**Kick-off: riderless self-balancing bicycle**

Our university robotics group needs a riderless bicycle for the cycling event of a robot contest and, between contests, for balance-control experiments. We will build one this year. It carries no rider, takes speed and turning demands by radio, and keeps itself upright while rolling.

**Riding.** At least 3.5 m/s on a dry, level indoor floor, a 5 % ramp, and bends of 1.5 m radius. Equipment mounted off centre must not leave it leaning: it should correct a steady lean of 1.5°.

**Standing.** It must stand unaided at rest. Whatever touches the floor at either side must carry 70 N upward.

**Handling.** People will lean on the saddle or snatch the machine up by it: allow 400 N by hand. Two people carry it, so 30 kg at most. It has to pass our doors and fit the van: 1,600 mm long, 850 mm wide, 850 mm high.

**Teaching.** Students must be able to see the lean being measured, and to change how that measurement responds, with hand tools.

**Power.** 24 V, 170 W rated for the whole machine, and 20 minutes at a steady pace between charges.

**Safety.** Someone walking alongside must be able to stop every drive with one hand. Releasing that stop must start nothing, and a lost radio signal must stop the machine. Fingers must be kept from running nips.

**Must fit.** Contest rules and our spares fix 16 x 2.125 inch tyres (305 mm bead seat) and 1/2 x 1/8 inch chain. A tyre must be changeable with ordinary spanners.

**Making.** We have a general workshop for machining, sheet work and welding. Outside suppliers offer casting, moulding, printing, composites, cutting, springs, finishing and circuit boards.

---

## How fast it falls

I size for the 30 kg limit and take the centre of mass at 0.31 m, to be measured. A fall then grows with a time constant of √(0.31/9.81) = 0.18 s. The tipping moment is 30 × 9.81 × 0.31 = 91 N m times the sine of the lean: 2.4 N m at 1.5° and 8 N m at 5°. Catching a fall needs speed. Correcting a steady lean needs only a modest moment. I give the two jobs to different mechanisms.

| Choice | Taken | Alternative, and why it loses |
|---|---|---|
| Catching a fall | Steer into it | A sliding mass alone needs 5 kg moved 160 mm in 0.18 s: about 100 N and 1.8 m/s |
| Correcting steady lean | Small sliding weight | Steering alone leaves the frame leaning under an off-centre load |
| Measuring lean | Damped pendulum and spring-centred gyro | A sealed inertial chip is smaller, but there is nothing to watch or adjust |
| Driving | Chain to the rear wheel | A roller on the tyre needs about 170 N of pressure for 69 N of thrust at 0.4 friction, on a block tread |
| Standing | Two fixed outriggers | Retracting legs add two drives and must work before every stop |

## Steering that beats the fall

The wheelbase is 980 mm and the head angle 65°. A 1.5 m bend needs about 36° of steering, so ±45° leaves 9° for balancing. The servo turns 417°/s: 45° takes 0.11 s.

Turning the front tyre on the spot needs about 147 N × 0.8 × 25 mm = 2.9 N m, with half the weight on it and an assumed contact radius. The servo gives 2.9 N m rated and 5.9 N m peak. Equal 70 mm arms and one pushrod give 1:1. At full lock the effective arm is 49.5 mm, so peak rod force is 119 N. Plain 4 mm wire over 245 mm buckles near 420 N.

A rubber-sleeved pin stops the fork at 46°, so a fall cannot wrench the servo further round. Two 6806 bearings carry the steerer.

## The weight that trims

The steel block with its carriage is 1.8 kg. At the limit switches, 160 mm out, it gives 1.8 × 9.81 × 0.16 = 2.8 N m, against the 2.4 N m needed. An 8 mm lead at 1,800 rpm moves it at 240 mm/s. That takes 0.67 s from the middle, which is ample for trim and useless for a fall. Rubber buffers stand 10 mm beyond the switches.

The rail, rod and weight hang inside and below a 90 mm aluminium channel under the saddle.

## Lean that students can watch

A 1 kg bob hangs 150 mm below its pivot at the back, in full view. A link doubles its angle at the potentiometer, and a plunger in silicone oil damps it. Changing the oil, or moving the bob to a second hole at 245 mm, changes the response.

The pendulum is slow, so a gyro supplies lean rate. Its steel flywheel holds 8.7 × 10⁻⁴ kg m² × 838 rad/s = 0.73 N m s at 8,000 rpm. Two springs at 74 mm give 2 × 0.898 N/mm × 74² = 9.8 N m/rad. A lean rate of 100°/s therefore tilts the gimbal 7.4°, inside its ±10° stops.

## Chain drive and its nips

A 120 W motor with a 5:1 head drives 11 teeth to 32, or 14.5:1. At 3,000 rpm the wheel turns 206 rpm: 4.4 m/s. The ramp needs 294 N × (0.05 + 0.015 rolling) × 0.203 m = 3.9 N m, against 4.7 N m rated.

Peak torque of 14 N m pulls the chain with 14/0.0648 = 216 N. The motor mount's top flange covers the forward nip at the small sprocket, and a fin on the right dropout covers the one at the large sprocket.

A finger between the spokes would be carried against a stay or a fork leg. Discs of 1 mm sheet, 310 mm across, therefore close both sides of each wheel, screwed to bosses on the spokes. Each disc is in two halves, so that the one over the valve comes off with the wheel in place.

## A hand on the saddle

The beam and the saddle's rear pillars sit behind the seat post. With 400 N on the saddle's nose, the rear pillars pull up with 400 N, 112 mm behind the post's rear wall: 45 N m. A 72 x 3 mm plate alone would reach 415 MPa. A 22 mm rib brings it to 86 MPa, in steel that yields at 235 MPa.

Each outrigger's 70 N acts 177 mm outside the bolt at its cradle: 12.4 N m, or 7 MPa at the bar's bolt holes, in 6063-T6 that yields at about 170 MPa.

## What each family is made of

At one machine a year, no piece justifies its own tooling.

| Pieces | Material | Process and what it asks |
|---|---|---|
| Frame, fork, seat post | S235 tube and plate | Sawn, bent, laser-cut, TIG-welded; head tube reamed after welding |
| Tray, front and stack plates, hood, motor mount | 5052-H32, 2 to 3 mm | Laser and folding; inside radii 2 to 4 mm |
| Rear plate | 6061-T6, 3 mm | Laser; flat |
| Wheel discs | 5052-H32, 1 mm | Laser; flat, edges deburred |
| Beam, outrigger bar | 6063-T6 sections | Sawn, drilled |
| Wheels, saddle | PA12 | Nylon powder printing; metal cups or inserts where accuracy or threads matter |
| Hub cups, pendulum housing | 6061-T6 | Turned bearing seats |
| Flywheel, gyro shafts, stub axles | 11SMnPb30 | Turned |
| Gimbal frame, rod blocks, carriage | 6061-T6 | Milled |
| Sprockets | C45 | Laser |
| Balance weight | S235 flat bar | Sawn, drilled |
| Damping pot, lid, plunger | Acetal | Turned |

Motors, servo, bearings, lead screw, rail, chain, tyres, relays and batteries are bought.

## Stopping, and where the leads run

The red button stands on the beam's right wing, its top 629 mm above the floor. It opens the rail that feeds the contactor, rod motor, gyro motor and the converter for the servo. Only the start button restores that rail. The brake relay, when released, lays a resistor across the drive motor. A timer drops the contactor if the radio is lost. It releases the brake relay too, or the machine would roll on some 42 m from 3.5 m/s.

Leads follow the beam in clips and the frame tubes under tape. The gyro motor's lead hangs in a loop so that the gimbal can tilt.

## Building and reaching it again

Weld, ream and paint first. Then fit the headset and fork, tray, outriggers, front plate, rear wheel and drive. The seat post, electrics, batteries and gyro follow, then the complete beam. The rear plate, pendulum, saddle, servo and front wheel go on last. Each wheel goes in with its discs on. The rod blocks are dowelled only after the carriage has run from end to end.

The dropouts and the rear plate's brackets open downward. With the axle nuts loose and the chain off, the rear wheel drops out.

## Check against the brief

| Target | Verdict |
|---|---|
| 3.5 m/s; 5 % ramp | Met by calculation: 4.4 m/s; 3.9 of 4.7 N m |
| 1.5 m bends | Steering geometry met, 1.1 m at full lock; at the middle setting an outrigger touches at 6.7° of lean, which limits such a bend to about 1.3 m/s; balance to be tested. The controller therefore slows the machine before each bend to a speed that needs 5° of lean, here √(9.81 × 1.5 × tan 5°) = 1.1 m/s. It releases the brake relay for this while the machine still rolls straight, as coasting down from 3.5 m/s would take some 38 m; the braking distance is to be tested. Is 1.1 m/s enough for the contest? |
| 1.5° steady lean | To be tested: 2.8 N m against 2.4 N m at 30 kg, but each millimetre by which the machine's own centre of mass lies off the wheels' plane takes 0.3 N m of that; this offset must be summed piece by piece and ballasted out |
| 70 N at each side | Met for bar bending, 7 of 170 MPa; sideways scrubbing to be tested. Standing unaided is met: at 6.7° the centre of mass lies 0.31 m × sin 6.7° = 36 mm to the side, the outrigger 222 mm |
| 400 N on saddle | Met at plate and rib, 86 MPa; to be tested at the printed pillars, at the printed wheels, whose creep under the tyres' 2 bar has to be worked out, and at the outrigger, which takes about 200 N if a hand leans that hard on the resting machine |
| 1,600 x 850 x 850 mm | Met: 1,386 x 767 x 738 mm, including the rod's end |
| 30 kg | The allowance was 23 kg; the pieces add up to about 27 kg before oil and leads; to be weighed |
| 24 V, 170 W | The three motors' ratings add up to 152 W, leaving 18 W for their losses, the servo and the electronics. That is too little: at about 80 % efficiency they draw 190 W, so the controller throttles the drive motor to keep the total, read at a shunt in the driver board's minus lead, at 170 W. The ramp at 3.5 m/s takes 19.1 N × 3.5 m/s / 0.8 = 84 W of that; to be measured while climbing it |
| 20 minutes | To be tested: 60 % of 50 Wh allows 90 W on average; at 170 W it lasts about 10 minutes |
| Visible, adjustable sensing | Met: the bob swings in the open, and a 4 mm hexagon key moves it to its second hole |
| One-hand stop, no restart, radio loss | Provided; to be tested, also on the ramp, where the resistor brakes only a rolling machine and friction must hold it: 294 N × (0.05 − 0.015) × 0.203 m = 2.1 N m is left to the drive's own friction, which isn't shown to suffice. If it doesn't, the drive needs a spring-applied brake |
| Nips | Missed: discs close the wheels, and the two forward-running chain nips are covered, the small sprocket's from above and the right, the large one's from the right; their other sides, reverse running, the ends of the weight's travel and the 12 mm gap in which the rear tyre runs forward under the rear plate are open. The chain needs a closed case that unscrews to let the wheel out, to be worked out round the right stays and the sliding motor mount; the weight needs a cover along its whole path, to be worked out round the rod, the limit switches and their leads; the rear tyre needs a guard behind the plate, to be worked out under the pendulum. Their mass counts in weight and balance |
| Tyres, chain, spanners | Met: spanners for the axle nuts, a 10 mm spanner and 5 mm hexagon key to slacken the chain at the motor mount, and a 3 mm hexagon key to bare the valve |

These four weak spots stay open:

- With the outriggers at their middle setting, 26 mm clear of the floor, the weight cannot lift the machine off one. It must ride off, at full lock towards that side and above √(9.81 × 1.1 × tan 6.7°) = 1.1 m/s, which has to be tried. At the lowest setting, 6 mm clear, it just can, if the machine's own mass is centred.
- The damper linkage's weight pulls the pendulum about 4° to one side; the crank must be turned on the potentiometer's shaft to zero that.
- The pendulum also feels sideways acceleration, so in a balanced bend it shows no lean. The controller must work out that share from wheel speed and steering demand, and correct for it.
- The damper rod passes loosely through the pot's lid, because a seal would add friction. Oil can escape in a fall, and people slip on it. A slack sleeve of thin film, tied to rod and lid, must close that gap, as a bellows would act as a spring; its drag on the pendulum has to be tested.

## Open nips and spilt oil

The model that follows has no chain case, weight cover, tyre guard or oil sleeve yet. All four hold up its release.

design.py (build123d, millimetres) builds the pieces and their assembly, and ends with product, the parts list, where each made piece names the folder of its shop programs. Its other words: bodies: what moves as one, the first standing still; joins: how the copies of a body hold; joints: a tree, each at 0 in the pose drawn; holds_by: the pair that keeps a setting, or hand, or load; stops: copies that meet at the end of a range; loops: pins that close a linkage; couples: gears, screws, belts and cables; followers: pushed along until they touch; rolls: how it runs on the floor; springs: their two ends; cables: drawn only; order: each copy with the way it comes from, and how far; show: about six seconds of the product at work; along: threaded on before the wire is fixed; yearly: how many are made in a year; spec: the ratings, loads, sizes and flows of such a product; drives: what moves each axis; balances: it walks, flies, swims or balances; unit: two parts of one bought reducer or screw. Part 1 of 4:

FILE: design.py
"""Riderless self-balancing bicycle. X to the right, Y forward, Z up; the origin is under the rear axle."""
from math import acos, atan2, cos, degrees, dist, hypot, pi, radians, sin, tan

from build123d import *


# ---------------------------------------------------------------- sizes
X, Y, Z = Vector(1, 0, 0), Vector(0, 1, 0), Vector(0, 0, 1)
SIDES = (-1, 1)
UP = (Align.CENTER, Align.CENTER, Align.MIN)
DOWN = (Align.CENTER, Align.CENTER, Align.MAX)
PITCH = {2: 0.4, 3: 0.5, 4: 0.7, 5: 0.8, 6: 1, 8: 1.25, 10: 1.5}
CLEAR = {2: 2.4, 3: 3.4, 4: 4.5, 5: 5.5, 6: 6.6, 8: 9, 10: 10.5}
BEND_R = {1.5: 1.5, 2: 2, 2.5: 2.5, 3: 4}  # inside radius for each sheet thickness
LEAD_IN = 0.4
PRESS, SHAFT_PRESS = 0.012, 0.006  # bearing seats: M7 housings and m5 on 30; k5 on 6 and 8
PILLAR_D, PILLAR_BORE = 7, 4.2
CLINCH, STANDOFF_D = {4: 5.4, 5: 6.4}, 4.2  # holes for self-clinching nuts and M3 standoffs
FLOAT, BOND, VENT_D = 0.3, 0.03, 3  # end float of a pair of bearings, play of a bonded ring, vent of a welded tube
BEARINGS = {"626": (6, 19, 6), "608": (8, 22, 7), "6000": (10, 26, 8), "6806": (30, 42, 7)}

# Wheels
TYRE_R, WHEELBASE, TYRE_STRETCH = 203, 980, 0.2
BEAD_R, FLANGE_R, RIM_HALF, BEAD_HALF, WELL_R = 152.5, 157.5, 20, 16.5, 145  # ETRTO 305 bead seat
SPOKES, TREAD_BLOCKS = 6, 36
SPOKE_SECTIONS = [(16, 24, 34), (60, 19, 21), (118, 17, 17), (141, 30, 18)]  # radius, width, thickness
HUB_D, HUB_HALF, CUP_D, CUP_DEPTH, CUP_FLANGE = 40, 41, 32, 12, 6
CUP_BOND = 0.4  # room for the epoxy round a hub cup, more than the print's scatter of 0.3
BEARING_AT, AXLE_D, AXLE_HALF, AXLE_THREAD, AXLE_SPACER_D, CUP_BORE = 38, 10, 76, 25, 15, 21
FRONT_HALF, REAR_HALF, DROPOUT_T, AXLE_SLOT = 50, 55, 3, 10.4  # 100 and 110 dropout spacing
WHEEL_DISC_D, WHEEL_DISC_BORE, WHEEL_DISC_T, WHEEL_DISC_BOLT_R = 310, 74, 1, 100
REAR_TURN = 30

# Chain drive: 1/2 x 1/8 inch chain
CHAIN_PITCH, ROLLER_D, LINKS = 12.7, 7.75, 82
REAR_TEETH, DRIVE_TEETH, SPROCKET_T, SPROCKET_X, SPROCKET_BOLT_R = 32, 11, 3, 44, 27.5
MOTOR_Y, MOTOR_X, MOTOR_BOLT_R, ENCODER_R = 382, 59, 22.5, 18
MOUNT_T, MOUNT_HALF, MOUNT_FOOT, GUARD_W, GUARD_ABOVE, FIN_DROP = 3, 40, 30, 21, 40, 74
MOUNT_BOLTS = [(72, MOTOR_Y + end * 26) for end in SIDES]

# Frame
HEAD_ANGLE, FORK_OFFSET = 65, 30
HEAD_D, HEAD_WALL, HEAD_FROM, HEAD_TO, HEAD_SEAT_D, HEAD_SEAT = 42, 2.5, 316, 500, 38, 10
MAIN_D, MAIN_WALL, TOP_SLOPE, DOWN_SLOPE = 35, 1, 22.5, 41
SEAT_D, SEAT_WALL, SEAT_SLOPE, SEAT_LENGTH, SEAT_BORE = 38, 1.6, 111, 262, 35
TOP_NODE, STAY_NODE, SEAT_BOLT_AT = 229, 205, 158  # along the seat tube
SHELL_Y, SHELL_Z, SHELL_D, SHELL_WALL, SHELL_HALF = 380, 220, 45, 2, 34
CHAIN_STAY_D, SEAT_STAY_D, STAY_WALL, STAY_BEND_R = 19, 16, 1, 80
CHAIN_STAY_FROM, CHAIN_STAY_RUN, CHAIN_STAY_SPLAY = 26, 40, 9
SEAT_STAY_FROM, SEAT_STAY_RUN, SEAT_STAY_SPLAY = (24, 228), 90, 14
BOSS_D, BOSS_THREAD, SERVO_BOSSES, FRONT_BOSS = 12, 12, (215, 275), 380  # along their tubes
CRADLE_T, CRADLE_SHOULDER, CRADLE_TO, CRADLE_FOOT, CRADLE_BOLT_X = 2, 404, 414, 23, 45
CRADLE_BOLTS = [(side * CRADLE_BOLT_X, 345) for side in SIDES]

# Fork and steering; heights are along the steering axis from the front axle
LEG_D, LEG_WALL, LEG_FROM, LEG_RUN, LEG_BEND, LEG_BEND_R = 25.4, 1.2, -5, 195, 48, 65
CROWN_D, CROWN_FROM, CROWN_TO = 33, 240, 306
STEERER_D, STEERER_WALL, STEERER_TO, STEERER_THREAD, STEERER_PITCH = 25.4, 1.8, 540, 42, 25.4 / 24  # 1 inch x 24 headset
HEAD_CUP_D, HEAD_CUP_H, CONE_H, LOCK_NUT_AF, LOCK_NUT_H = 48, 11, 16, 32, 8
CONE_D, CONE_RIM, SPANNER_PIN = 44, 7, 4  # DIN 1810 B hook spanner
STEM_BORE, STEM_HEAD_D, STEM_HEAD_H, STEM_DEPTH, STEM_SCREW_AT, STEM_SCREW_HOLE = 22.2, 34, 26, 45, -7, 5.1  # 7/8 inch quill
BAR_D, BAR_HALF, BAR_AT, STEER_ARM = 14, 95, 13, 70
POST_D, POST_BELOW, POST_ABOVE = 22, 10, 11
STEER_RANGE, STOP_ANGLE, LUG_AT, LUG_T, EARS_AT, EARS_T = 45, 46, 321, 6, 292, 3
STOP_PIN_D, STOP_PIN_L, BUFFER_AT, BUFFER_D, BUFFER_H = 12, 40, 35, 20, 30
EARS_R, EAR_FROM, EAR_TO, EAR_H = 23, 26, 45, 26
SERVO_BACK, CHANNEL_AT, CHANNEL_HALF, CHANNEL_H, CHANNEL_FROM, CHANNEL_TO = 245, 565, 32, 45, -90, 125
SERVO_W, SERVO_L, SERVO_MID, SERVO_TOP, SERVO_DISC, CHANNEL_T = 30, 66, 17, 13, 19, 2
SERVO_SCREWS = [(side * 9, SERVO_MID + end * 37.5) for end in SIDES for side in SIDES]
CHEEK_SCREWS, CHEEK_SCREW_AT, DISC_SCREW_R, SERVO_ARM_T = (-45, 35), -30, 8, 3
DISC_SCREWS = PolarLocations(DISC_SCREW_R, 4).local_locations
BALL_W, ROD_END_L, ROD_END_GRIP, ROD_D, ROD_THREAD = 7, 24, 8, 4, 20  # PHS4 rod ends

# Seat post, beam and screwed rod
SEAT_POST_D, SEAT_POST_WALL, SEAT_POST_FROM, POST_PLATE_T = 34.9, 1, 148, 3
POST_PLATE_FROM, POST_PLATE_TO, POST_RIB_H = 90, 256, 22
BEAM_HALF, BEAM_W, BEAM_H, BEAM_WALL, BEAM_Y, BEAM_Z = 378, 90, 14, 2.5, 160, 608
BEAM_SCREWS = [(side * 12, BEAM_Y + end * 30) for end in SIDES for side in SIDES]
SADDLE_SCREWS = [(side * 26, y) for y in (100, 228) for side in SIDES]
SADDLE_WALL, SEAM_W, SEAM_DEPTH, CROSS_SEAM_Y, SIDE_SEAM_Z, SIDE_SEAM_SLOPE = 3, 2, 0.8, 270, 696, 13
SADDLE_SECTIONS = [(-15, 66, 636, 694), (15, 78, 622, 705), (80, 80, 617, 708), (150, 75, 616, 708), (210, 55, 619, 713),
                   (260, 42, 640, 722), (300, 37, 668, 731), (332, 33, 696, 738), (356, 20, 716, 735)]  # y, half width, hem, top
ROD_DROP, ROD_LEAD, TRAVEL = 27, 8, 170  # the travel is that to the buffers; the limit switches trip 10 before them
BLOCK_T, BLOCK_HALF, BLOCK_SCREW_Y, RIGHT_BLOCK_X = 12, 40, 28, 214
DOWEL_D, DOWEL_L, DOWEL_Y = 3, 8, 17
ROD_MOTOR_X, ROD_MOTOR_PLATE_T, ROD_MOTOR_BOLT, ROD_MOTOR_PILOT = 266, 8, 14.5, 17.6
COUPLING_D, COUPLING_L, COUPLING_HUB, ROD_JOURNAL, ROD_MOTOR_SHAFT, SHAFT_FLAT = 20, 28, 10.5, 8, 5, 0.5
COUPLING_SCREWS = (6, 23)
RAIL_HALF, RAIL_SCREWS, GUIDE_L, GUIDE_H, GUIDE_HOLE = 210, (-200, -125, -50, 50, 125, 200), 45.4, 13, 10  # size 12 guide, long block
CARRIAGE_L, CARRIAGE_W, CARRIAGE_H, NUT_D, NUT_SCREW_R, GUIDE_SCREW_SINK = 52, 50, 28, 14, 10.5, 6
RAMP_L, RAMP_H = 8, 2.5  # on the carriage, for the switches' rollers
WEIGHT_L, WEIGHT_W, WEIGHT_H, WEIGHT_SCREW_Y = 80, 60, 40, 15.5
SWITCH_L, SWITCH_W, SWITCH_T, SWITCH_SCREW_X, SWITCH_SCREW_Y = 20, 10, 6.4, 4.75, 2.5  # subminiature microswitch
SWITCH_X, SWITCH_GAP, SWITCH_PAD_H, SWITCH_ROLLER, SWITCH_PUSH = 181, 6, 16, 5, 1.5  # it trips at a push of 0.7
END_STOP_T, END_STOP_W, END_STOP_H, END_STOP_Y, END_STOP_SCREW = 10, 25, 28, -27.5, 6.5
END_BUFFER_D, END_BUFFER_H, END_BUFFER_Y, END_BUFFER_DROP = 12, 6, -21, 20

# Rear plate and pendulum; (x, z) on the plate
PLATE_Y, PLATE_T, PLATE_HALF, PLATE_TOP, PLATE_KNEE, PLATE_FOOT, FOOT_HALF = -32, 3, 179, 710, 168, 86, 110
SLOT_HALF, SLOT_TOP = 74, 416  # 5 clear of the largest ETRTO 57-305 tyre
SPARE_HOLES = [(-62, 538 + 22 * k) for k in range(5)]
BRACKET_T, BRACKET_SCREW_X, BRACKET_SCREW_Z = 3, 84, 22
BRACKET_SCREWS = [(side * BRACKET_SCREW_X, TYRE_R + end * BRACKET_SCREW_Z) for side in SIDES for end in SIDES]
HOOD_T, HOOD_HALF, HOOD_TOP, HOOD_HEM, HOOD_TO = 2, 92, 716, 676, 150
HOOD_SCREWS, HOOD_FEET = [(side * 61, 689) for side in SIDES], [(side * 100, y) for y in (126, 141) for side in SIDES]
PIVOT_Z, HOUSING_D, HOUSING_L, HOUSING_SCREW_R, SHAFT_COLLAR = 693, 40, 27, 15.5, 5
HOUSING_NOSE_D, HOUSING_NOSE_L, STRIP_SCREW_AT = 34, 9, 24
SHOULDER_BORE, SLEEVE_D, SHAFT_CLEAR, BOB_THREAD = 18, 12, 8.2, 16  # round the 608 bearings
SWING, SWING_RANGE, STRIP_W, STRIP_T, STRIP_L = 8, 15, 36, 3, 282
BOB_AT, BOB_D, BOB_L, SPARE_BOB_AT, LINK_PIN_AT = 150, 55, 56, 245, 66
STOP_AT, STOP_T, STOP_HALF, STOP_FOOT, STOP_SCREW_AT, PAD_H = 201, 3, 14, 31, 20, 3
SENSOR_AT, SENSOR_SHAFT_D, SENSOR_BUSH_D = (-45, 597), 6.35, 9.5  # 1/4 inch shaft, 3/8 inch bush
CRANK_T, CRANK_Y, CRANK_L, CRANK_ROD_R, CRANK_LUG_R, CRANK_LUG_ANGLE = 6, -56, 104, 80, 32, 102
LINK_EYE = 6.1
LINK_L, LINK_T, BUSH_FLANGE, BUSH_L, PILLAR_L, ROD_PILLAR_L = 52, 2, 4, 6.3, 13, 16.5
POT_X, POT_Z, POT_D, POT_H, POT_WALL, POT_FLOOR, LID_H = -121, 214, 80, 148, 3, 14, 8
POT_NECK_D, POT_NECK_H = 78, 14
POT_SCREW_R, POT_BRACKET_T, POT_BRACKET_H, POT_BRACKET_SCREWS = 16, 2, 96, [(-167, 243), (-167, 295)]
LID_SCREW_Z = POT_Z + POT_H + LID_H / 2
DAMPER_ROD_L, PLUNGER_D, PLUNGER_T = 304, 56, 5

# Outriggers and tray
BAR_Y, BAR_Z, BAR_SIZE, BAR_WALL, OUTRIGGER_HALF, END_PLATE_T = 228, 108, 32, 2, 200, 4
STUB_Y, STUB_Z, STUB_SETTING, STUB_D, STUB_L, STUB_THREAD, STUB_AF = 256, 106, 20, 12, 29, (3, 18), 17
SMALL_TYRE_D, SMALL_TYRE_W, SMALL_RIM_D, SMALL_RIBS = 160, 24, 136, 8
TRAY_T, TRAY_FLANGE_HALF, BOLT_HEAD_WAY = 2.5, 45, 12
BAR_BOLTS = [(x, BAR_Y) for x in (-165, -CRADLE_BOLT_X, CRADLE_BOLT_X)]

# Front plate, electrics
FRONT_Y, FRONT_T, FRONT_HALF_W, FRONT_TOP, FRONT_FLANGE, FRONT_SLOT_HALF, FRONT_SLOT_Z = 652, 2, 60, 580, 26, 21, 445
FRONT_SCREWS = [(side * 30, 150) for side in SIDES]
START_BUTTON_AT, RUN_SWITCH_AT, BUTTON_D = (40, 443), (40, 414), 16
STOP_BUTTON_AT, MUSHROOM_D = (242, 26), 40  # on top of the beam's right wing
BOARD_T, SPACER_L, BOARD_INSET = 1.6, 6, 5
CONTROL_SIZE, CONTROL_Z, RECEIVER_AT, RECEIVER_SIZE = (100, 166), 316, (-4, 22), (40, 84, 20)
CONTROL_SOCKETS = {"servo": (40, 60, 90), "pendulum": (27, 62, 90), "encoder": (40, 42, 90), "left limit": (27, 47, 90), "right limit": (27, 34, 90), "run": (4, 74, 0),
                   "receiver": (-36, 62, 90), "pickoff": (-38, -56, 90), "link": (40, -14, 90), "supply": (40, 16, 90), "wheel": (27, -24, 90)}  # x, y, turn
DRIVER_SOCKETS = {"supply": (-39, -28, 90), "drive": (-31, -43, 180), "brake resistor": (-49, 10, 90), "charge": (-38, -1, 0), "link": (-44, 30, 90), "stop": (-29, 46, 0), "start": (-13, 46, 0),
                  "gyro": (2, 47, 0), "converter": (49, 33, 90), "rod motor": (49, 17, 90), "contactor": (49, -22, 90), "brake": (49, -6, 90)}
PLUG_H, LOOM_AT, LOOM_PITCH, TAPE_W, TAPE_T, TAPE_AT = 8, 19.3, 3.2, 22, 0.4, (150, 308)
POST_BAND_AT, LOOM_BAND_AT, STAY_BAND_AT, CLIP_X, CLIP_SIZE = 345, 150, 130, 110, 14
STACK_X, STACK_T, STACK_FEET = -62, 2, [(-78, 258), (-78, 324)]
DRIVER_SIZE, DRIVER_AT = (112, 106), (259, 368.5)
PANEL_SIZE, PANEL_AT, PANEL_T = (134, 124), (247, 207), 3
PANEL_SCREWS = [(y, z) for y in (208, 306) for z in (153, 261)]
RELAYS = [(236, 226), (280, 226)]
RELAY_PINS = {"85": (12, 7), "86": (-12, 7), "30": (-11, 21), "87": (11, 21), "87a": (0, 14)}  # ISO 7588 names
SINK_FROM, SINK_TO, SINK_Z, SINK_H, SINK_DEPTH, SINK_FINS = 196, 326, 277, 38, 32, 5
SINK_SCREWS, DEVICE_APART, DEVICE_OUT = (215, 305), 24, 25
LEG_PITCH, LEG_Z, LEG_HOLE = 5.45, 2.6, 1.5  # TO-247
CONVERTER_AT, CONVERTER_SIZE, CONVERTER_SCREW = (211, 440), (60, 28, 30), 36
ISOLATOR_AT, ISOLATOR_SCREW, FUSE_AT, FUSE_SCREW = (-146, 274), 24, (50, 480), 24
POLE_Z, ISOLATOR_D, ISOLATOR_POLE, FUSE_POLE, RELAY_PIN_TIP = 14, 34, 22, 17, 57.5
BATTERY_SIZE, BATTERY_AT, STRAP_T, STRAP_W, STRAP_SCREW, STRAP_PAD = (178, 35, 61), (17, 586), 2, 30, 51, 4.5
BATTERY_POLE, BATTERY_TAB, BATTERY_TERMINAL, POWER_LEAD = 76, (44, 20), (8, 4.8, 5), 3.5
BATTERY_ROOM, FOAM_T = 4, 6  # the cases come 1 over or under their size

# Gyro
GYRO_AT, GIMBAL_RANGE = (-92, 450, 196), 10
GIMBAL_T, GIMBAL_HALF, GIMBAL_L, GIMBAL_BORE, BELL_SCREW_R = 12, 66, 86, 110, 59.5
BELL_R, BELL_FLANGE, BELL_H, BELL_CEILING, NECK_R, NECK_H, GYRO_MOTOR_SCREW = 55.5, 3, 36, 32, 23, 50, 18
FLYWHEEL_D, FLYWHEEL_W, FLYWHEEL_RIM, FLYWHEEL_WEB, ROTOR_SCREW_AT = 96, 24, 7, 4, 50
GYRO_POST_T, GYRO_POST_SCREW, TRUNNION_COLLAR, PICKOFF_SCREW, GYRO_BASE_T = 10, 12, 3, 13.5, 4
SPRING_AT, SPRING_D, SPRING_WIRE, SPRING_COILS, SPRING_FREE, SPRING_SINK = 74, 16, 1.4, 14, 78, 3
GYRO_SHAFT_D, GYRO_SHAFT_IN, KEY_HOLE, POST_BORE, POST_THREAD = 3.2, 10, 4.5, 15, 11
GYRO_SCREWS = [(0, -45), (0, 45), (45, 0)]
TRUNNION_D, TRUNNION_L, TRUNNION_FLAT, TRUNNION_FLAT_L, GIMBAL_DAMPER_L = 6, 19, 2, 5, 18
COUNTERWEIGHT_D, COUNTERWEIGHT_RIM, COUNTERWEIGHT_FLOOR = 58, 8, 2


# ---------------------------------------------------------------- places worked out from the sizes
def at(x, y, z, way=Z):
    """A place whose z axis points along way."""
    return Location(Plane((x, y, z), z_dir=way))


def sloped(y, z, slope):
    """The place of a tube that starts in the middle plane and rises forward at slope."""
    return Pos(0, y, z) * Rot(slope - 90, 0, 0)


def point(place, x=0, y=0, z=0):
    return (place * Pos(x, y, z)).position


def way_of(place, x=0, y=0, z=1):
    return point(place, x, y, z) - place.position


def polar(r, angle):
    return r * cos(radians(angle)), r * sin(radians(angle))


def corners(size):
    return [(a * (size[0] / 2 - BOARD_INSET), b * (size[1] / 2 - BOARD_INSET)) for a in SIDES for b in SIDES]


def on_plate(x, z, y=PLATE_Y, turn=0):
    """A place on the rear plate that looks backward, turned anticlockwise as seen from behind."""
    return Pos(x, y, z) * Rot(90, 0, 0) * Rot(0, 0, turn)


def on_stack(y, z, out=0):
    """A place on the stack plate that looks to the left."""
    return Location(Plane((STACK_X - out, y, z), x_dir=-Y, z_dir=-X))


FLIP, ACROSS = Rot(180, 0, 0), Rot(0, 90, 0)
STEER = Pos(0, WHEELBASE, TYRE_R) * Rot(90 - HEAD_ANGLE, 0, 0) * Pos(0, -FORK_OFFSET, 0)
STEER_UP, STEER_AHEAD = way_of(STEER), way_of(STEER, 0, 1, 0)
REAR_HUB = Pos(0, 0, TYRE_R) * Rot(REAR_TURN, 0, 0) * ACROSS
FRONT_HUB = Pos(0, WHEELBASE, TYRE_R) * ACROSS
HUBS = [REAR_HUB, FRONT_HUB]
HUB_ENDS = [hub * end for hub in HUBS for end in (FLIP, Pos())]
WHEEL_DISCS = [end * Pos(0, 0, RIM_HALF) * Rot(0, 0, turn) for end in HUB_ENDS for turn in (-30, 150)]  # two halves on each side of a wheel
WHEEL_DISC_SCREWS = [polar(WHEEL_DISC_BOLT_R, turn) for turn in (-60, 0, 60)]
SHELL = Pos(0, SHELL_Y, SHELL_Z) * ACROSS
SEAT, DOWN_TUBE = sloped(SHELL_Y, SHELL_Z, SEAT_SLOPE), sloped(SHELL_Y, SHELL_Z, DOWN_SLOPE)
TOP_TUBE = sloped(point(SEAT, z=TOP_NODE).Y, point(SEAT, z=TOP_NODE).Z, TOP_SLOPE)
TOP_LENGTH, DOWN_LENGTH = ((STEER.position - tube.position).dot(STEER_AHEAD) / way_of(tube).dot(STEER_AHEAD) for tube in (TOP_TUBE, DOWN_TUBE))
SEAT_POST_TO = (BEAM_Z - SHELL_Z) / sin(radians(SEAT_SLOPE))

CHAIN_STAY_SLOPE = degrees(atan2(SHELL_Z - TYRE_R, SHELL_Y))
CHAIN_STAY_SPAN = hypot(SHELL_Y, SHELL_Z - TYRE_R) - CHAIN_STAY_FROM
CHAIN_STAYS = [sloped(0, TYRE_R, CHAIN_STAY_SLOPE) * Rot(0, 0, turn) * Pos(REAR_HALF + DROPOUT_T + CHAIN_STAY_D / 2, 0, CHAIN_STAY_FROM) for turn in (180, 0)]
STAY_TOP = point(SEAT, z=STAY_NODE)
SEAT_STAY_SLOPE = degrees(atan2(STAY_TOP.Z - SEAT_STAY_FROM[1], STAY_TOP.Y - SEAT_STAY_FROM[0]))
SEAT_STAY_SPAN = dist((STAY_TOP.Y, STAY_TOP.Z), SEAT_STAY_FROM)
SEAT_STAYS = [sloped(*SEAT_STAY_FROM, SEAT_STAY_SLOPE) * Rot(0, 0, turn) * Pos(REAR_HALF + DROPOUT_T + SEAT_STAY_D / 2, 0, 0) for turn in (180, 0)]
LEG_X = FRONT_HALF + DROPOUT_T + LEG_D / 2
LEGS = [STEER * Rot(0, 0, turn) * Pos(LEG_X, 0, LEG_FROM) for turn in (180, 0)]
LEG_TAIL = (LEG_X - LEG_BEND_R * (1 - cos(radians(LEG_BEND)))) / sin(radians(LEG_BEND))
CHAIN_STAY_TAIL, SEAT_STAY_TAIL = ((span - run - STAY_BEND_R * sin(radians(splay))) / cos(radians(splay)) for span, run, splay in
                                   ((CHAIN_STAY_SPAN, CHAIN_STAY_RUN, CHAIN_STAY_SPLAY), (SEAT_STAY_SPAN, SEAT_STAY_RUN, SEAT_STAY_SPLAY)))
# What each tube is notched for: the other tube's diameter, and its axis as seen from this tube's end
NOTCHES = {
    "top": [(SEAT_D, TOP_TUBE.inverse() * SEAT * Pos(0, 0, TOP_NODE)), (HEAD_D, Pos(0, 0, TOP_LENGTH) * Rot(180 - HEAD_ANGLE - TOP_SLOPE, 0, 0))],
    "down": [(SHELL_D, ACROSS), (SEAT_D, DOWN_TUBE.inverse() * SEAT), (HEAD_D, Pos(0, 0, DOWN_LENGTH) * Rot(180 - HEAD_ANGLE - DOWN_SLOPE, 0, 0))],
    "seat": [(SHELL_D, ACROSS)],
    "chain stay": [(SHELL_D, CHAIN_STAYS[1].inverse() * SHELL * Pos(0, 0, 20))],
    "left seat stay": [(SEAT_D, SEAT_STAYS[0].inverse() * SEAT * Pos(0, 0, STAY_NODE))],
    "right seat stay": [(SEAT_D, SEAT_STAYS[1].inverse() * SEAT * Pos(0, 0, STAY_NODE))],
    "leg": [(CROWN_D, Pos(-LEG_X, 0, LEG_RUN + LEG_BEND_R * sin(radians(LEG_BEND)) + LEG_TAIL * cos(radians(LEG_BEND))))],
}

UPPER_BEARING_AT = HEAD_TO + HEAD_CUP_H - 1 - BEARINGS["6806"][2]
STEM = STEER * Pos(0, 0, STEERER_TO)
BALL_POSTS = [STEM * Pos(side * STEER_ARM, 0, BAR_AT) for side in SIDES]
SERVO = STEER * Pos(0, -SERVO_BACK, CHANNEL_AT)
PUSHROD = STEM * Pos(STEER_ARM, 0, BAR_AT + POST_ABOVE + BALL_W / 2)
PUSHROD_L = SERVO_BACK - 2 * (ROD_END_L - ROD_END_GRIP)
CHEEK_BOSSES = [point(SERVO.inverse() * TOP_TUBE, z=along) for along in SERVO_BOSSES]
FRONT_BOSS_AT = point(DOWN_TUBE, z=FRONT_BOSS)

POST_FOOT = SEAT * Pos(0, 0, SEAT_POST_FROM)
STOP_PIN = STEER * Pos(0, -BUFFER_AT, LUG_AT + LUG_T - STOP_PIN_L)
OVER_DOWN_TUBE = DOWN_TUBE * Rot(0, 0, 180)
BESIDE_STAY = SEAT_STAYS[1] * Pos(-STAY_BEND_R, 0, SEAT_STAY_RUN) * Rot(0, -SEAT_STAY_SPLAY, 0) * Pos(STAY_BEND_R, 0, 0) * Rot(0, 0, -90)

TRAY_Z = BAR_Z + BAR_SIZE / 2 + TRAY_T
TRAY_FROM = BAR_Y - BAR_SIZE / 2
MOTOR = Pos(MOTOR_X, MOTOR_Y, TYRE_R) * ACROSS * Rot(0, 0, 90)
STUBS = [at(side * (OUTRIGGER_HALF + END_PLATE_T), STUB_Y, STUB_Z, side * X) for side in SIDES]

WEB = Pos(0, BEAM_Y, BEAM_Z - BEAM_WALL)
ROD = WEB * Pos(0, 0, -ROD_DROP) * ACROSS
CARRIAGE = WEB * Pos(0, 0, -GUIDE_H)
ROD_BLOCKS = [Location(Plane(point(WEB, x, 0, -ROD_DROP), x_dir=side * Y, z_dir=side * X)) for side, x in ((-1, BLOCK_T - BEAM_HALF), (1, RIGHT_BLOCK_X))]
ROD_MOTOR = Location(Plane(point(WEB, ROD_MOTOR_X, 0, -ROD_DROP), x_dir=Y, z_dir=X))
BLOCK_SCREWS = [(x, end * BLOCK_SCREW_Y) for x in (BLOCK_T / 2 - BEAM_HALF, RIGHT_BLOCK_X + BLOCK_T / 2, ROD_MOTOR_X - ROD_MOTOR_PLATE_T / 2) for end in SIDES]
BLOCK_DOWELS = [(x, end * DOWEL_Y) for x, _ in BLOCK_SCREWS[:4:2] for end in SIDES]
SWITCH_Y = (CARRIAGE_W + SWITCH_W) / 2 + SWITCH_GAP
SWITCHES = [WEB * Pos(side * SWITCH_X, SWITCH_Y, -SWITCH_PAD_H) for side in SIDES]
END_FACE = TRAVEL + CARRIAGE_L / 2 + END_BUFFER_H
END_STOPS = [WEB * Pos(side * (END_FACE + END_STOP_T / 2), END_STOP_Y) for side in SIDES]
END_STOP_SCREWS = [(stop.position.X, END_STOP_Y + end * END_STOP_SCREW) for stop in END_STOPS for end in SIDES]
STOP_BUTTON = WEB * Pos(*STOP_BUTTON_AT, BEAM_WALL)
CLIPS = [Pos(side * CLIP_X, BEAM_Y + (BEAM_W + CLIP_SIZE) / 2, BEAM_Z - BEAM_H / 2) for side in SIDES]
SWITCH_HOLES = [(side * SWITCH_X + end * SWITCH_SCREW_X, SWITCH_Y + SWITCH_SCREW_Y) for side in SIDES for end in SIDES]

HOUSING = on_plate(0, PIVOT_Z, PLATE_Y - HOOD_T)
STRIP_Y = PLATE_Y - HOOD_T - HOUSING_L - SHAFT_COLLAR
PENDULUM = on_plate(0, PIVOT_Z, STRIP_Y, SWING)
SHAFT_THREADS = [(-HOUSING_L - SHAFT_COLLAR - 12, 1 - HOUSING_L - SHAFT_COLLAR), (15, 3)]
STOP_GAP = STRIP_W / 2 + PAD_H
STOPS = [on_plate(0, PIVOT_Z, turn=side * SWING_RANGE) * Pos(side * STOP_GAP, -STOP_AT, 0) * Rot(0, 0, turn) for side, turn in ((-1, 180), (1, 0))]
STOP_SCREWS = [(point(stop, STOP_SCREW_AT).X, point(stop, STOP_SCREW_AT).Z) for stop in STOPS]
LINK_PIN = point(PENDULUM, y=-LINK_PIN_AT).X, point(PENDULUM, y=-LINK_PIN_AT).Z
PIN_SPAN = dist(SENSOR_AT, LINK_PIN)
LUG_TURN = degrees(atan2(LINK_PIN[1] - SENSOR_AT[1], LINK_PIN[0] - SENSOR_AT[0]) + acos((CRANK_LUG_R**2 + PIN_SPAN**2 - LINK_L**2) / (2 * CRANK_LUG_R * PIN_SPAN)))
CRANK = on_plate(*SENSOR_AT, CRANK_Y, LUG_TURN - CRANK_LUG_ANGLE)
CRANK_LUG, CRANK_PIN = CRANK * Pos(*polar(CRANK_LUG_R, CRANK_LUG_ANGLE)), CRANK * Pos(-CRANK_ROD_R, 0)
LINK_BUSHES = [PENDULUM * Pos(0, -LINK_PIN_AT, STRIP_T), CRANK_LUG * Pos(0, 0, PILLAR_L)]
LINK = Location(Plane(point(LINK_BUSHES[1], z=BUSH_FLANGE + 0.15), x_dir=LINK_BUSHES[0].position - LINK_BUSHES[1].position, z_dir=-Y))
DAMPER_BALL = point(CRANK_PIN, z=ROD_PILLAR_L + BALL_W / 2)
POT = Pos(POT_X, DAMPER_BALL.Y, POT_Z)
LID_HOLE = point(POT, z=POT_H + LID_H / 2)
DAMPER = Location(Plane(DAMPER_BALL, x_dir=LID_HOLE - DAMPER_BALL, z_dir=-Y))
PLUNGER = DAMPER * ACROSS * Pos(0, 0, ROD_END_L - ROD_END_GRIP + DAMPER_ROD_L - 6 - PLUNGER_T)

GYRO = Pos(*GYRO_AT)
GYRO_DROP = GYRO_AT[2] - TRAY_Z - GYRO_BASE_T
BELLS = [GYRO * end * Pos(0, 0, GIMBAL_T / 2) for end in (FLIP, Pos())]
TRUNNIONS = [GYRO * Location(Plane((side * GIMBAL_HALF, 0, 0), x_dir=side * Y, z_dir=side * X)) for side in SIDES]
GYRO_POST_SCREWS = [(side * (GIMBAL_HALF + TRUNNION_COLLAR + GYRO_POST_T / 2), end * GYRO_POST_SCREW) for side in SIDES for end in SIDES]
SPRING_SEATS = [GYRO * Pos(0, end * SPRING_AT, -GYRO_DROP) for end in SIDES]
SPRING_L = GYRO_DROP - GIMBAL_T / 2 + SPRING_SINK
SPRING_POST_H = SPRING_L - PAD_H - 13.5

CONTROL = on_plate(0, CONTROL_Z, FRONT_Y - SPACER_L)
DRIVER, PANEL = on_stack(*DRIVER_AT, SPACER_L), on_stack(*PANEL_AT, SPACER_L)
SPACERS = [*(board * Pos(x, y, -SPACER_L) for board, size in ((CONTROL, CONTROL_SIZE), (DRIVER, DRIVER_SIZE)) for x, y in corners(size)), *(on_stack(y, z) for y, z in PANEL_SCREWS)]
CONVERTER_SCREWS = [(CONVERTER_AT[0] + end * CONVERTER_SCREW, CONVERTER_AT[1]) for end in SIDES]
TRAY_CLINCHES = [*STACK_FEET, *((x + side * dx, y + side * dy) for (x, y), dx, dy in ((ISOLATOR_AT, 0, ISOLATOR_SCREW), (FUSE_AT, FUSE_SCREW, 0), (BATTERY_AT, 0, STRAP_SCREW)) for side in SIDES)]
SEAT_BOLT = point(SEAT, z=SEAT_BOLT_AT)
SINK_SCREW_Z = SINK_Z + SINK_H / 2
RELAY_PLACES = [on_stack(y, z, SPACER_L + PANEL_T) for y, z in RELAYS]
SINK_DEVICES = [DRIVER_AT[0] + end * DEVICE_APART / 2 for end in SIDES]
DEVICES = [Pos(STACK_X - DEVICE_OUT, y, SINK_Z + SINK_H) for y in SINK_DEVICES]
DEVICE_PADS = [(DRIVER_AT[0] - y, SINK_Z + SINK_H + LEG_Z - DRIVER_AT[1]) for y in SINK_DEVICES]
BATTERIES = [Pos(BATTERY_AT[0], BATTERY_AT[1] + end * BATTERY_SIZE[1] / 2, TRAY_Z) for end in SIDES]
POLES = [battery * Pos(side * BATTERY_POLE, 0, BATTERY_SIZE[2]) for battery in BATTERIES for side in SIDES]
TAB_HALF, STRAP_HALF = BATTERY_SIZE[0] / 2 + BATTERY_ROOM, BATTERY_SIZE[1] + BATTERY_ROOM


# ---------------------------------------------------------------- sketches and features that recur
def outline(points, plane=Plane.XY):
    """A face through points; a third number rounds that corner."""
    with BuildSketch(plane) as face:
        Polygon(*[p[:2] for p in points], align=None)
        for p in points:
            if len(p) > 2:
                fillet(face.vertices().sort_by_distance((*p[:2], 0))[0], p[2])
    return face.sketch


def half_section(points, rounds=()):
    """The half section of a turned piece through (radius, height); a third number chamfers that corner, and rounds lists (radius, height, corner radius)."""
    with BuildSketch(Plane.XZ) as face:
        Polygon(*[p[:2] for p in points], align=None)
        for p in points:
            if len(p) > 2:
                chamfer(face.vertices().sort_by_distance((*p[:2], 0))[0], p[2])
        for r, z, radius in rounds:
            fillet(face.vertices().sort_by_distance((r, z, 0))[0], radius)
    return face.sketch


def both_sides(points, axis=0):
    """The points, and their mirror image back to the start."""
    return [*points, *((-p[0], *p[1:]) if axis == 0 else (p[0], -p[1], *p[2:]) for p in reversed(points))]


def angle_section(a, b, t, plane):
    """A sheet folded once: its outer corner at the origin, legs a and b along the plane's axes (negative: the other way)."""
    u, v, r = t * a / abs(a), t * b / abs(b), BEND_R[t]
    return outline([(0, 0, r + t), (a, 0), (a, v), (u, v, r), (u, b), (0, b)], plane)


def channel_section(half, leg, t, plane):
    """A sheet folded to a U, its back through the origin."""
    v, r = t * leg / abs(leg), BEND_R[t]
    return outline(both_sides([(half, 0, r + t), (half, leg), (half - t, leg), (half - t, v, r)]), plane)


def hat_section(half, height, foot, t, plane):
    """A sheet folded to a hat, its feet at the origin's level."""
    r = BEND_R[t]
    return outline(both_sides([(half, height, r + t), (half, t, r), (half + foot, t), (half + foot, 0), (half - t, 0, r + t), (half - t, height - t, r)]), plane)


def ring(d, bore_d):
    with BuildSketch() as face:
        Circle(d / 2)
        Circle(bore_d / 2, mode=Mode.SUBTRACT)
    return face.sketch


def bore(d, depth, *places):
    """Holes that start at the places and run against their z."""
    with Locations(*places):
        Cylinder(d / 2, depth, align=DOWN, mode=Mode.SUBTRACT)


def through(d, *places, span=60):
    with Locations(*places):
        Cylinder(d / 2, span, mode=Mode.SUBTRACT)


def tapped(d, depth, *places):
    """Blind threads, drilled three pitches deeper."""
    bore(d, depth, *places)
    bore(d - PITCH[d], depth + 3 * PITCH[d], *places)


def lead_in(d, *places):
    """Chamfers the mouths of bores that start at the places."""
    with Locations(*places):
        Cone(d / 2, d / 2 + LEAD_IN, LEAD_IN, align=DOWN, mode=Mode.SUBTRACT)


def notch(name):
    for d, axis in NOTCHES[name]:
        through(d, axis, span=100)


def bent_path(run, angle, radius, tail):
    """Straight up, one bend toward -x, and straight again."""
    with BuildLine(Plane.XZ) as path:
        Line((0, 0), (0, run))
        bend = JernArc((0, run), (0, 1), radius, angle)
        PolarLine(bend @ 1, tail, 90 + angle)
    return path.wire()


def pitch_radius(teeth):
    return CHAIN_PITCH / 2 / sin(pi / teeth)


def sprocket_blank(teeth):
    r, seat, flank = pitch_radius(teeth), ROLLER_D / 2 + 0.15, radians(18 + 180 / teeth)
    root = r - seat / sin(flank)
    gap = outline([(root, 0, seat), (r + 5, -(r + 5 - root) * tan(flank)), (r + 5, (r + 5 - root) * tan(flank))])
    with BuildSketch() as face:
        Circle(r + 3)
        with PolarLocations(0, teeth):
            add(gap, mode=Mode.SUBTRACT)
    return face.sketch


def spacer(d, bore_d, length):
    with BuildPart() as part:
        revolve(half_section([(bore_d / 2, 0), (d / 2, 0, 0.3), (d / 2, length, 0.3), (bore_d / 2, length)]), Axis.Z)
    return part.part


# ---------------------------------------------------------------- frame
def make_head_tube():
    length = HEAD_TO - HEAD_FROM
    with BuildPart() as part:
        extrude(ring(HEAD_D, HEAD_D - 2 * HEAD_WALL), length)
        bore(HEAD_SEAT_D, HEAD_SEAT + 1, Pos(0, 0, length), FLIP)  # cup seats
    return part.part


def make_top_tube():
    with BuildPart() as part:
        extrude(ring(MAIN_D, MAIN_D - 2 * MAIN_WALL), TOP_LENGTH)
        notch("top")
        through(BOSS_D + 0.2, *(at(0, 0, along, X) for along in SERVO_BOSSES))
        bore(VENT_D, 3, at(0, MAIN_D / 2, 50, Y))
    return part.part


def make_down_tube():
    with BuildPart() as part:
        extrude(ring(MAIN_D, MAIN_D - 2 * MAIN_WALL), DOWN_LENGTH)
        notch("down")
        through(BOSS_D + 0.2, at(0, 0, FRONT_BOSS, X))
        bore(VENT_D, 3, at(0, MAIN_D / 2, 70, Y))
    return part.part


def make_seat_tube():
    with BuildPart() as part:
        extrude(ring(SEAT_D, SEAT_D - 2 * SEAT_WALL), SEAT_LENGTH)
        bore(SEAT_BORE, SEAT_LENGTH - SEAT_POST_FROM + 5, (0, 0, SEAT_LENGTH))  # for a 34.9 seat post
        notch("seat")
        through(CLEAR[6], at(0, 0, SEAT_BOLT_AT, X))
    return part.part


def make_bracket_shell():
    with BuildPart() as part:
        extrude(ring(SHELL_D, SHELL_D - 2 * SHELL_WALL), SHELL_HALF, both=True)
    return part.part


def make_chain_stay():
    path = bent_path(CHAIN_STAY_RUN, CHAIN_STAY_SPLAY, STAY_BEND_R, CHAIN_STAY_TAIL)
    with BuildPart() as part:
        sweep(ring(CHAIN_STAY_D, CHAIN_STAY_D - 2 * STAY_WALL), path)
        notch("chain stay")
    return part.part


def make_right_seat_stay():
    path = bent_path(SEAT_STAY_RUN, SEAT_STAY_SPLAY, STAY_BEND_R, SEAT_STAY_TAIL)
    with BuildPart() as part:
        sweep(ring(SEAT_STAY_D, SEAT_STAY_D - 2 * STAY_WALL), path)
        notch("right seat stay")
    return part.part


def make_left_seat_stay():
    right = make_right_seat_stay()
    with BuildPart() as part:
        mirror(right, Plane.XZ)
    return part.part


def rear_dropout(*lower_edge):
    slot = AXLE_SLOT / 2
    with BuildPart() as part:
        extrude(outline([(-17, -20, 4), (-slot, -20, 2), (-slot, 0), (slot, 0), *lower_edge, (54, 56, 6), (40, 54, 6), (-17, 14, 8)], Plane.YZ), DROPOUT_T)
        through(AXLE_SLOT, ACROSS)  # M10 axle
    return part.part


def make_left_dropout():
    return rear_dropout((AXLE_SLOT / 2, -20, 2), (58, -11, 6))


def make_right_dropout():
    return rear_dropout((AXLE_SLOT / 2, -FIN_DROP, 6), (52, 5 - FIN_DROP, 12), (58, -11, 6))  # its fin covers the nip of chain and rear sprocket


def make_right_cradle():
    # Ties the bracket shell and the chain stays to the tray and the outrigger bar
    under_stay = lambda y: TYRE_R - TRAY_Z + y * tan(radians(CHAIN_STAY_SLOPE)) - CHAIN_STAY_D / 2 / cos(radians(CHAIN_STAY_SLOPE))
    with BuildPart() as part:
        extrude(angle_section(CRADLE_FOOT, 100, CRADLE_T, Plane.XZ.offset(-CRADLE_TO).shift_origin((SHELL_HALF - CRADLE_T, CRADLE_TO, 0))), CRADLE_TO - TRAY_FROM)
        side = outline([(TRAY_FROM, 0), (CRADLE_TO, 0), (CRADLE_TO, 12), (CRADLE_SHOULDER, under_stay(CRADLE_SHOULDER)), (280, under_stay(280), 10), (TRAY_FROM, 22, 6)], Plane.YZ)
        extrude(side, SHELL_HALF + CRADLE_FOOT, both=True, mode=Mode.INTERSECT)
        through(SHELL_D, at(0, SHELL_Y, SHELL_Z - TRAY_Z, X), span=80)
        through(40, at(0, 322, 40, X), span=80)
        through(30, at(0, 274, 32, X), span=80)
        through(CLEAR[6], CRADLE_BOLTS[1], BAR_BOLTS[2], span=10)
    return part.part


def make_left_cradle():
    right = make_right_cradle()
    with BuildPart() as part:
        mirror(right, Plane.YZ)
    return part.part


def tube_boss(half):
    with BuildPart() as part:
        revolve(half_section([(0, -half), (BOSS_D / 2, -half, 0.5), (BOSS_D / 2, half, 0.5), (0, half)]), Axis.Z)
        tapped(5, BOSS_THREAD, Pos(0, 0, half), FLIP * Pos(0, 0, half))
    return part.part


def make_servo_boss():
    return tube_boss(CHANNEL_HALF - 2 * CHANNEL_T)


def make_front_boss():
    return tube_boss(FRONT_HALF_W - FRONT_T)


def make_stop_lug():
    with BuildPart() as part:
        extrude(outline(both_sides([(12, 0), (12, -BUFFER_AT - 13, 6)])), LUG_T)
        through(HEAD_D, (0, 0))
        through(STOP_PIN_D + 0.2, (0, -BUFFER_AT))
    return part.part


def make_stop_pin():
    with BuildPart() as part:
        Cylinder(STOP_PIN_D / 2, STOP_PIN_L, align=UP)
    return part.part


# ---------------------------------------------------------------- fork, headset and steering
def make_fork_leg():
    path = bent_path(LEG_RUN, LEG_BEND, LEG_BEND_R, LEG_TAIL)
    with BuildPart() as part:
        sweep(ring(LEG_D, LEG_D - 2 * LEG_WALL), path)
        notch("leg")
    return part.part


def make_front_dropout():
    a, b = FORK_OFFSET - AXLE_SLOT / 2, FORK_OFFSET + AXLE_SLOT / 2
    with BuildPart() as part:
        extrude(outline([(-10, -16, 6), (a, -16, 2), (a, 0), (b, 0), (b, -16, 2), (b + 11, -16, 4), (b + 11, 12, 8), (8, 48, 6), (-10, 48, 6)], Plane.YZ), DROPOUT_T)
        through(AXLE_SLOT, at(0, FORK_OFFSET, 0, X))  # M10 axle
    return part.part


def make_crown_sleeve():
    inner, seat, h = STEERER_D / 2 + 0.05, (BEARINGS["6806"][0] + PRESS) / 2, CROWN_TO - CROWN_FROM
    with BuildPart() as part:
        revolve(half_section([(inner, 0, 0.5), (CROWN_D / 2, 0, 0.5), (CROWN_D / 2, h), (seat, h), (seat, h + 7, 0.5), (inner, h + 7, 0.5)]), Axis.Z)
    return part.part


def make_steerer():
    with BuildPart() as part:
        extrude(ring(STEERER_D, STEERER_D - 2 * STEERER_WALL), STEERER_TO - CROWN_FROM + 4, dir=-Z)
        bore(STEM_BORE, STEM_DEPTH + 3, (0, 0))
        through(STEM_SCREW_HOLE, at(0, 0, STEM_SCREW_AT, X))
    return part.part


def make_stop_ears():
    # Each ear is folded up to a wide pad, which meets the stop pin's rubber sleeve just past full lock
    ear, root = Rot(0, 0, STOP_ANGLE), BUFFER_D / 2 + BEND_R[EARS_T] + EARS_T
    edge = [(root, -8), (root, -EAR_TO), (root + 12, -EAR_TO, 5), (root + 12, -18, 10), (root + 2, 8)]
    with BuildPart() as pad:
        extrude(angle_section(root + 1 - BUFFER_D / 2, EAR_H, EARS_T, Plane.XZ.offset(EAR_FROM).shift_origin((BUFFER_D / 2, -EAR_FROM, 0))), EAR_TO - EAR_FROM)
    with BuildPart() as part:
        extrude(outline(both_sides([(point(ear, x, y).X, point(ear, x, y).Y, *r) for x, y, *r in edge])), EARS_T, dir=Z)
        Cylinder(EARS_R, EARS_T, align=UP)
        add(ear * pad.part)
        mirror(ear * pad.part, Plane.YZ)
        through(CROWN_D + 0.3, (0, 0))
    return part.part


def make_headset_cup():
    seat, spigot, floor = (BEARINGS["6806"][1] - PRESS) / 2, HEAD_SEAT_D / 2 + 0.04, HEAD_CUP_H - 1 - BEARINGS["6806"][2]
    with BuildPart() as part:
        revolve(half_section([(17.5, -HEAD_SEAT), (spigot, -HEAD_SEAT, 0.6), (spigot, 0), (HEAD_CUP_D / 2, 0, 1.5), (HEAD_CUP_D / 2, HEAD_CUP_H, 0.5),
                              (seat, HEAD_CUP_H, 0.5), (seat, floor), (17.5, floor)]), Axis.Z)
    return part.part


def make_headset_cone():
    seat, r, rim = (BEARINGS["6806"][0] + PRESS) / 2, CONE_D / 2, CONE_H - CONE_RIM
    with BuildPart() as part:
        revolve(half_section([(STEERER_D / 2, 0), (seat, 0, 0.5), (seat, 7), (16.5, 7), (16.5, rim), (r, rim, 0.5), (r, CONE_H, 1), (STEERER_D / 2, CONE_H)]), Axis.Z)
        bore(SPANNER_PIN, 4, *(spot * at(0, 0, rim + CONE_RIM / 2, X) for spot in PolarLocations(r, 3)))  # a hook spanner holds it while the lock nut is tightened
    return part.part


def make_lock_nut():
    with BuildPart() as part:
        with BuildSketch():
            RegularPolygon(LOCK_NUT_AF / 2, 6, major_radius=False)
        extrude(amount=LOCK_NUT_H)
        through(STEERER_D, (0, 0))
    return part.part


def make_stem():
    r = STEM_BORE / 2 - 0.04
    with BuildPart() as part:
        revolve(half_section([(0, -STEM_DEPTH), (r, -STEM_DEPTH, 1), (r, 0), (STEM_HEAD_D / 2, 0, 1), (STEM_HEAD_D / 2, STEM_HEAD_H, 2), (0, STEM_HEAD_H)]), Axis.Z)
        through(BAR_D + 0.1, at(0, 0, BAR_AT, X))
        through(STEM_SCREW_HOLE, at(0, 0, STEM_SCREW_AT, X))
        bore(CLEAR[6], STEM_HEAD_H - BAR_AT, (0, 0, STEM_HEAD_H))
    return part.part


def make_cross_bar():
    r = BAR_D / 2
    with BuildPart() as part:
        revolve(half_section([(0, -BAR_HALF), (r, -BAR_HALF, 3), (r, BAR_HALF, 3), (0, BAR_HALF)]), Axis.Z)
        through(6, ACROSS)
        through(4, *(at(0, 0, side * STEER_ARM, X) for side in SIDES))
    return part.part


def make_ball_post():
    with BuildPart() as part:
        revolve(half_section([(0, -POST_BELOW), (POST_D / 2, -POST_BELOW, 2), (POST_D / 2, POST_ABOVE, 3), (0, POST_ABOVE)]), Axis.Z)
        through(BAR_D + 0.1, ACROSS)
        bore(CLEAR[4], POST_ABOVE, (0, 0, POST_ABOVE))
    return part.part


def make_servo_channel():
    with BuildPart() as part:
        extrude(channel_section(CHANNEL_HALF, -CHANNEL_H, CHANNEL_T, Plane.XZ.offset(-CHANNEL_TO)), CHANNEL_TO - CHANNEL_FROM)
        with BuildSketch(Plane.XY):
            with Locations((0, SERVO_MID)):
                RectangleRounded(SERVO_W + 1, SERVO_L + 1, 1)
        extrude(amount=-CHANNEL_T, mode=Mode.SUBTRACT)
        through(CLEAR[4], *SERVO_SCREWS, span=10)
        through(CLEAR[4], *(at(0, y, CHEEK_SCREW_AT, X) for y in CHEEK_SCREWS), span=80)
    return part.part


def make_servo_cheek():
    with BuildPart() as part:
        extrude(outline([(-58, -12, 3), (-58, -109, 3), (25, -104, 6), (62, -66, 6), (62, -12, 3)], Plane.YZ), CHANNEL_T)
        through(CLINCH[4], *(at(0, y, CHEEK_SCREW_AT, X) for y in CHEEK_SCREWS))
        through(CLEAR[5], *(at(0, boss.Y, boss.Z, X) for boss in CHEEK_BOSSES))
    return part.part


def make_servo_arm():
    with BuildPart() as part:
        extrude(outline(both_sides([(-14, 12, 6), (14, 12, 20), (STEER_ARM + 7, 6, 4)], axis=1)), SERVO_ARM_T)
        through(CLEAR[3], *DISC_SCREWS)
        through(PILLAR_BORE, (STEER_ARM, 0))
    return part.part


def link_rod(length):
    with BuildPart() as part:
        Cylinder(ROD_D / 2, length, align=UP)
    return part.part


def make_pushrod():
    return link_rod(PUSHROD_L)

# ---------------------------------------------------------------- wheels and drive
def make_wheel():
    seat = (CUP_D + CUP_BOND) / 2
    rim = both_sides([(WELL_R, 6), (BEAD_R, 10), (BEAD_R, BEAD_HALF), (FLANGE_R, BEAD_HALF), (FLANGE_R, RIM_HALF), (147, RIM_HALF), (137, 6)], axis=1)
    hub = both_sides([(10, HUB_HALF - CUP_DEPTH - 1), (seat, HUB_HALF - CUP_DEPTH - 1), (seat, HUB_HALF), (HUB_D / 2, HUB_HALF), (HUB_D / 2, 19), (34, 9)], axis=1)
    with BuildPart() as spoke:
        for r, width, thickness in SPOKE_SECTIONS:
            with BuildSketch(Plane.YZ.offset(r)):
                RectangleRounded(width, thickness, 6)
        loft(ruled=True)
    with BuildPart() as part:
        revolve(half_section(rim, [(147, RIM_HALF, 4), (147, -RIM_HALF, 4), (137, 6, 5), (137, -6, 5)]), Axis.Z)
        revolve(half_section(hub), Axis.Z)
        with PolarLocations(0, SPOKES, 30):
            add(spoke.part)
        with PolarLocations(SPROCKET_BOLT_R, 3, 30) as bosses:  # for the sprocket
            Cylinder(7, SPROCKET_X, align=UP)
            with Locations((-7, 0)):
                Box(6, 8, HUB_HALF - 1, align=UP)
        bore(6, 13, *(boss * Pos(0, 0, SPROCKET_X) for boss in bosses))
        with PolarLocations(WHEEL_DISC_BOLT_R, SPOKES, 30) as spots:  # for the discs
            Cylinder(7, 2 * RIM_HALF)
        bore(6, 13, *(spot * end * Pos(0, 0, RIM_HALF) for spot in spots for end in (FLIP, Pos())))
        through(8.6, at(WELL_R, 0, 0, X), span=24)  # Schrader valve
    return part.part


def make_wheel_disc():
    # Half a disc: it keeps fingers out of the spokes, and comes off past the axle to bare the valve
    with BuildPart() as part:
        with BuildSketch():
            Circle(WHEEL_DISC_D / 2)
            Circle(WHEEL_DISC_BORE / 2, mode=Mode.SUBTRACT)
            with Locations((0.2, 0)):
                Rectangle(WHEEL_DISC_D, 2 * WHEEL_DISC_D, align=(Align.MIN, Align.CENTER), mode=Mode.INTERSECT)
        extrude(amount=WHEEL_DISC_T)
        through(CLEAR[5], *WHEEL_DISC_SCREWS)
    return part.part


def make_hub_cup():
    seat, floor = (BEARINGS["6000"][1] - PRESS) / 2, BEARING_AT - HUB_HALF - FLOAT
    with BuildPart() as part:
        revolve(half_section([(CUP_BORE / 2, -CUP_DEPTH), (CUP_D / 2, -CUP_DEPTH, 1), (CUP_D / 2, 0), (HUB_D / 2, 0), (HUB_D / 2, CUP_FLANGE, 0.5),
                              (seat, CUP_FLANGE, 0.5), (seat, floor), (CUP_BORE / 2, floor)]), Axis.Z)
    return part.part


def make_axle():
    with BuildPart() as part:
        revolve(half_section(both_sides([(0, AXLE_HALF), (AXLE_D / 2, AXLE_HALF, 1), (AXLE_D / 2, BEARING_AT), (6.5, BEARING_AT)], axis=1)), Axis.Z)
    return part.part


def make_front_spacer():
    return spacer(AXLE_SPACER_D, AXLE_D + 0.2, FRONT_HALF - BEARING_AT - BEARINGS["6000"][2])


def make_rear_spacer():
    return spacer(AXLE_SPACER_D, AXLE_D + 0.2, REAR_HALF - BEARING_AT - BEARINGS["6000"][2])


def make_rear_sprocket():
    with BuildPart() as part:
        extrude(sprocket_blank(REAR_TEETH), SPROCKET_T)
        through(HUB_D + 0.3, (0, 0))
        through(CLEAR[5], *PolarLocations(SPROCKET_BOLT_R, 3, 30))
        through(16, *PolarLocations(46, 8))
    return part.part


def make_drive_sprocket():
    with BuildPart() as part:
        extrude(sprocket_blank(DRIVE_TEETH), SPROCKET_T)
        with BuildSketch():  # double-D shaft, 10 by 8.5
            Circle(5.1)
            Rectangle(8.7, 12, mode=Mode.INTERSECT)
        extrude(amount=SPROCKET_T, mode=Mode.SUBTRACT)
    return part.part


def make_motor_mount():
    # Its slots set the chain's tension, and its top flange covers the nip of chain and drive sprocket
    height = TYRE_R - TRAY_Z
    with BuildPart() as part:
        extrude(angle_section(MOUNT_FOOT, height, MOUNT_T, Plane.XZ), MOUNT_HALF, both=True)
        extrude(angle_section(-GUARD_W, -GUARD_ABOVE, MOUNT_T, Plane.XZ.shift_origin((MOUNT_T, 0, height + GUARD_ABOVE))), MOUNT_HALF, both=True)
        through(32.3, at(0, 0, height, X))
        through(CLEAR[5], *(at(0, 0, height, X) * bolt for bolt in PolarLocations(MOTOR_BOLT_R, 4, 45)))
        with BuildSketch():
            with Locations(*((x - MOTOR_X + MOUNT_T, y - MOTOR_Y) for x, y in MOUNT_BOLTS)):
                SlotCenterToCenter(10, CLEAR[6], rotation=90)
        extrude(amount=MOUNT_T, mode=Mode.SUBTRACT)
    return part.part


# ---------------------------------------------------------------- outriggers and tray
def make_outrigger_bar():
    with BuildPart() as part:
        with BuildSketch(Plane.YZ):
            RectangleRounded(BAR_SIZE, BAR_SIZE, 2 * BAR_WALL)
            RectangleRounded(BAR_SIZE - 2 * BAR_WALL, BAR_SIZE - 2 * BAR_WALL, BAR_WALL, mode=Mode.SUBTRACT)
        extrude(amount=OUTRIGGER_HALF, both=True)
        through(CLEAR[6], *((x, 0) for x, _ in BAR_BOLTS))
        bore(BOLT_HEAD_WAY, 3, *(at(x, 0, -BAR_SIZE / 2, -Z) for x, _ in BAR_BOLTS))  # the bolts' heads pass, and bear under the top wall
    return part.part


def make_outrigger_plate():
    with BuildPart() as part:
        extrude(outline(both_sides([(TRAY_FROM - STUB_Y - 4, 23, 4), (-12, STUB_SETTING + 15, 6), (14, STUB_SETTING + 15, 8)], axis=1), Plane.YZ), END_PLATE_T)
        with BuildSketch(Plane.YZ):  # height setting
            SlotOverall(2 * STUB_SETTING + 8, 8.4, rotation=90)
        extrude(amount=END_PLATE_T, mode=Mode.SUBTRACT)
    return part.part


def make_stub_axle():
    with BuildPart() as part:
        revolve(half_section([(0, -STUB_THREAD[1]), (4, -STUB_THREAD[1], 0.8), (4, 0), (STUB_D / 2, 0, 0.5), (STUB_D / 2, STUB_L), (0, STUB_L)]), Axis.Z)
        with BuildSketch(Plane.XY.offset(STUB_L)):
            RegularPolygon(STUB_AF / 2, 6, major_radius=False)
        extrude(amount=5)
    return part.part
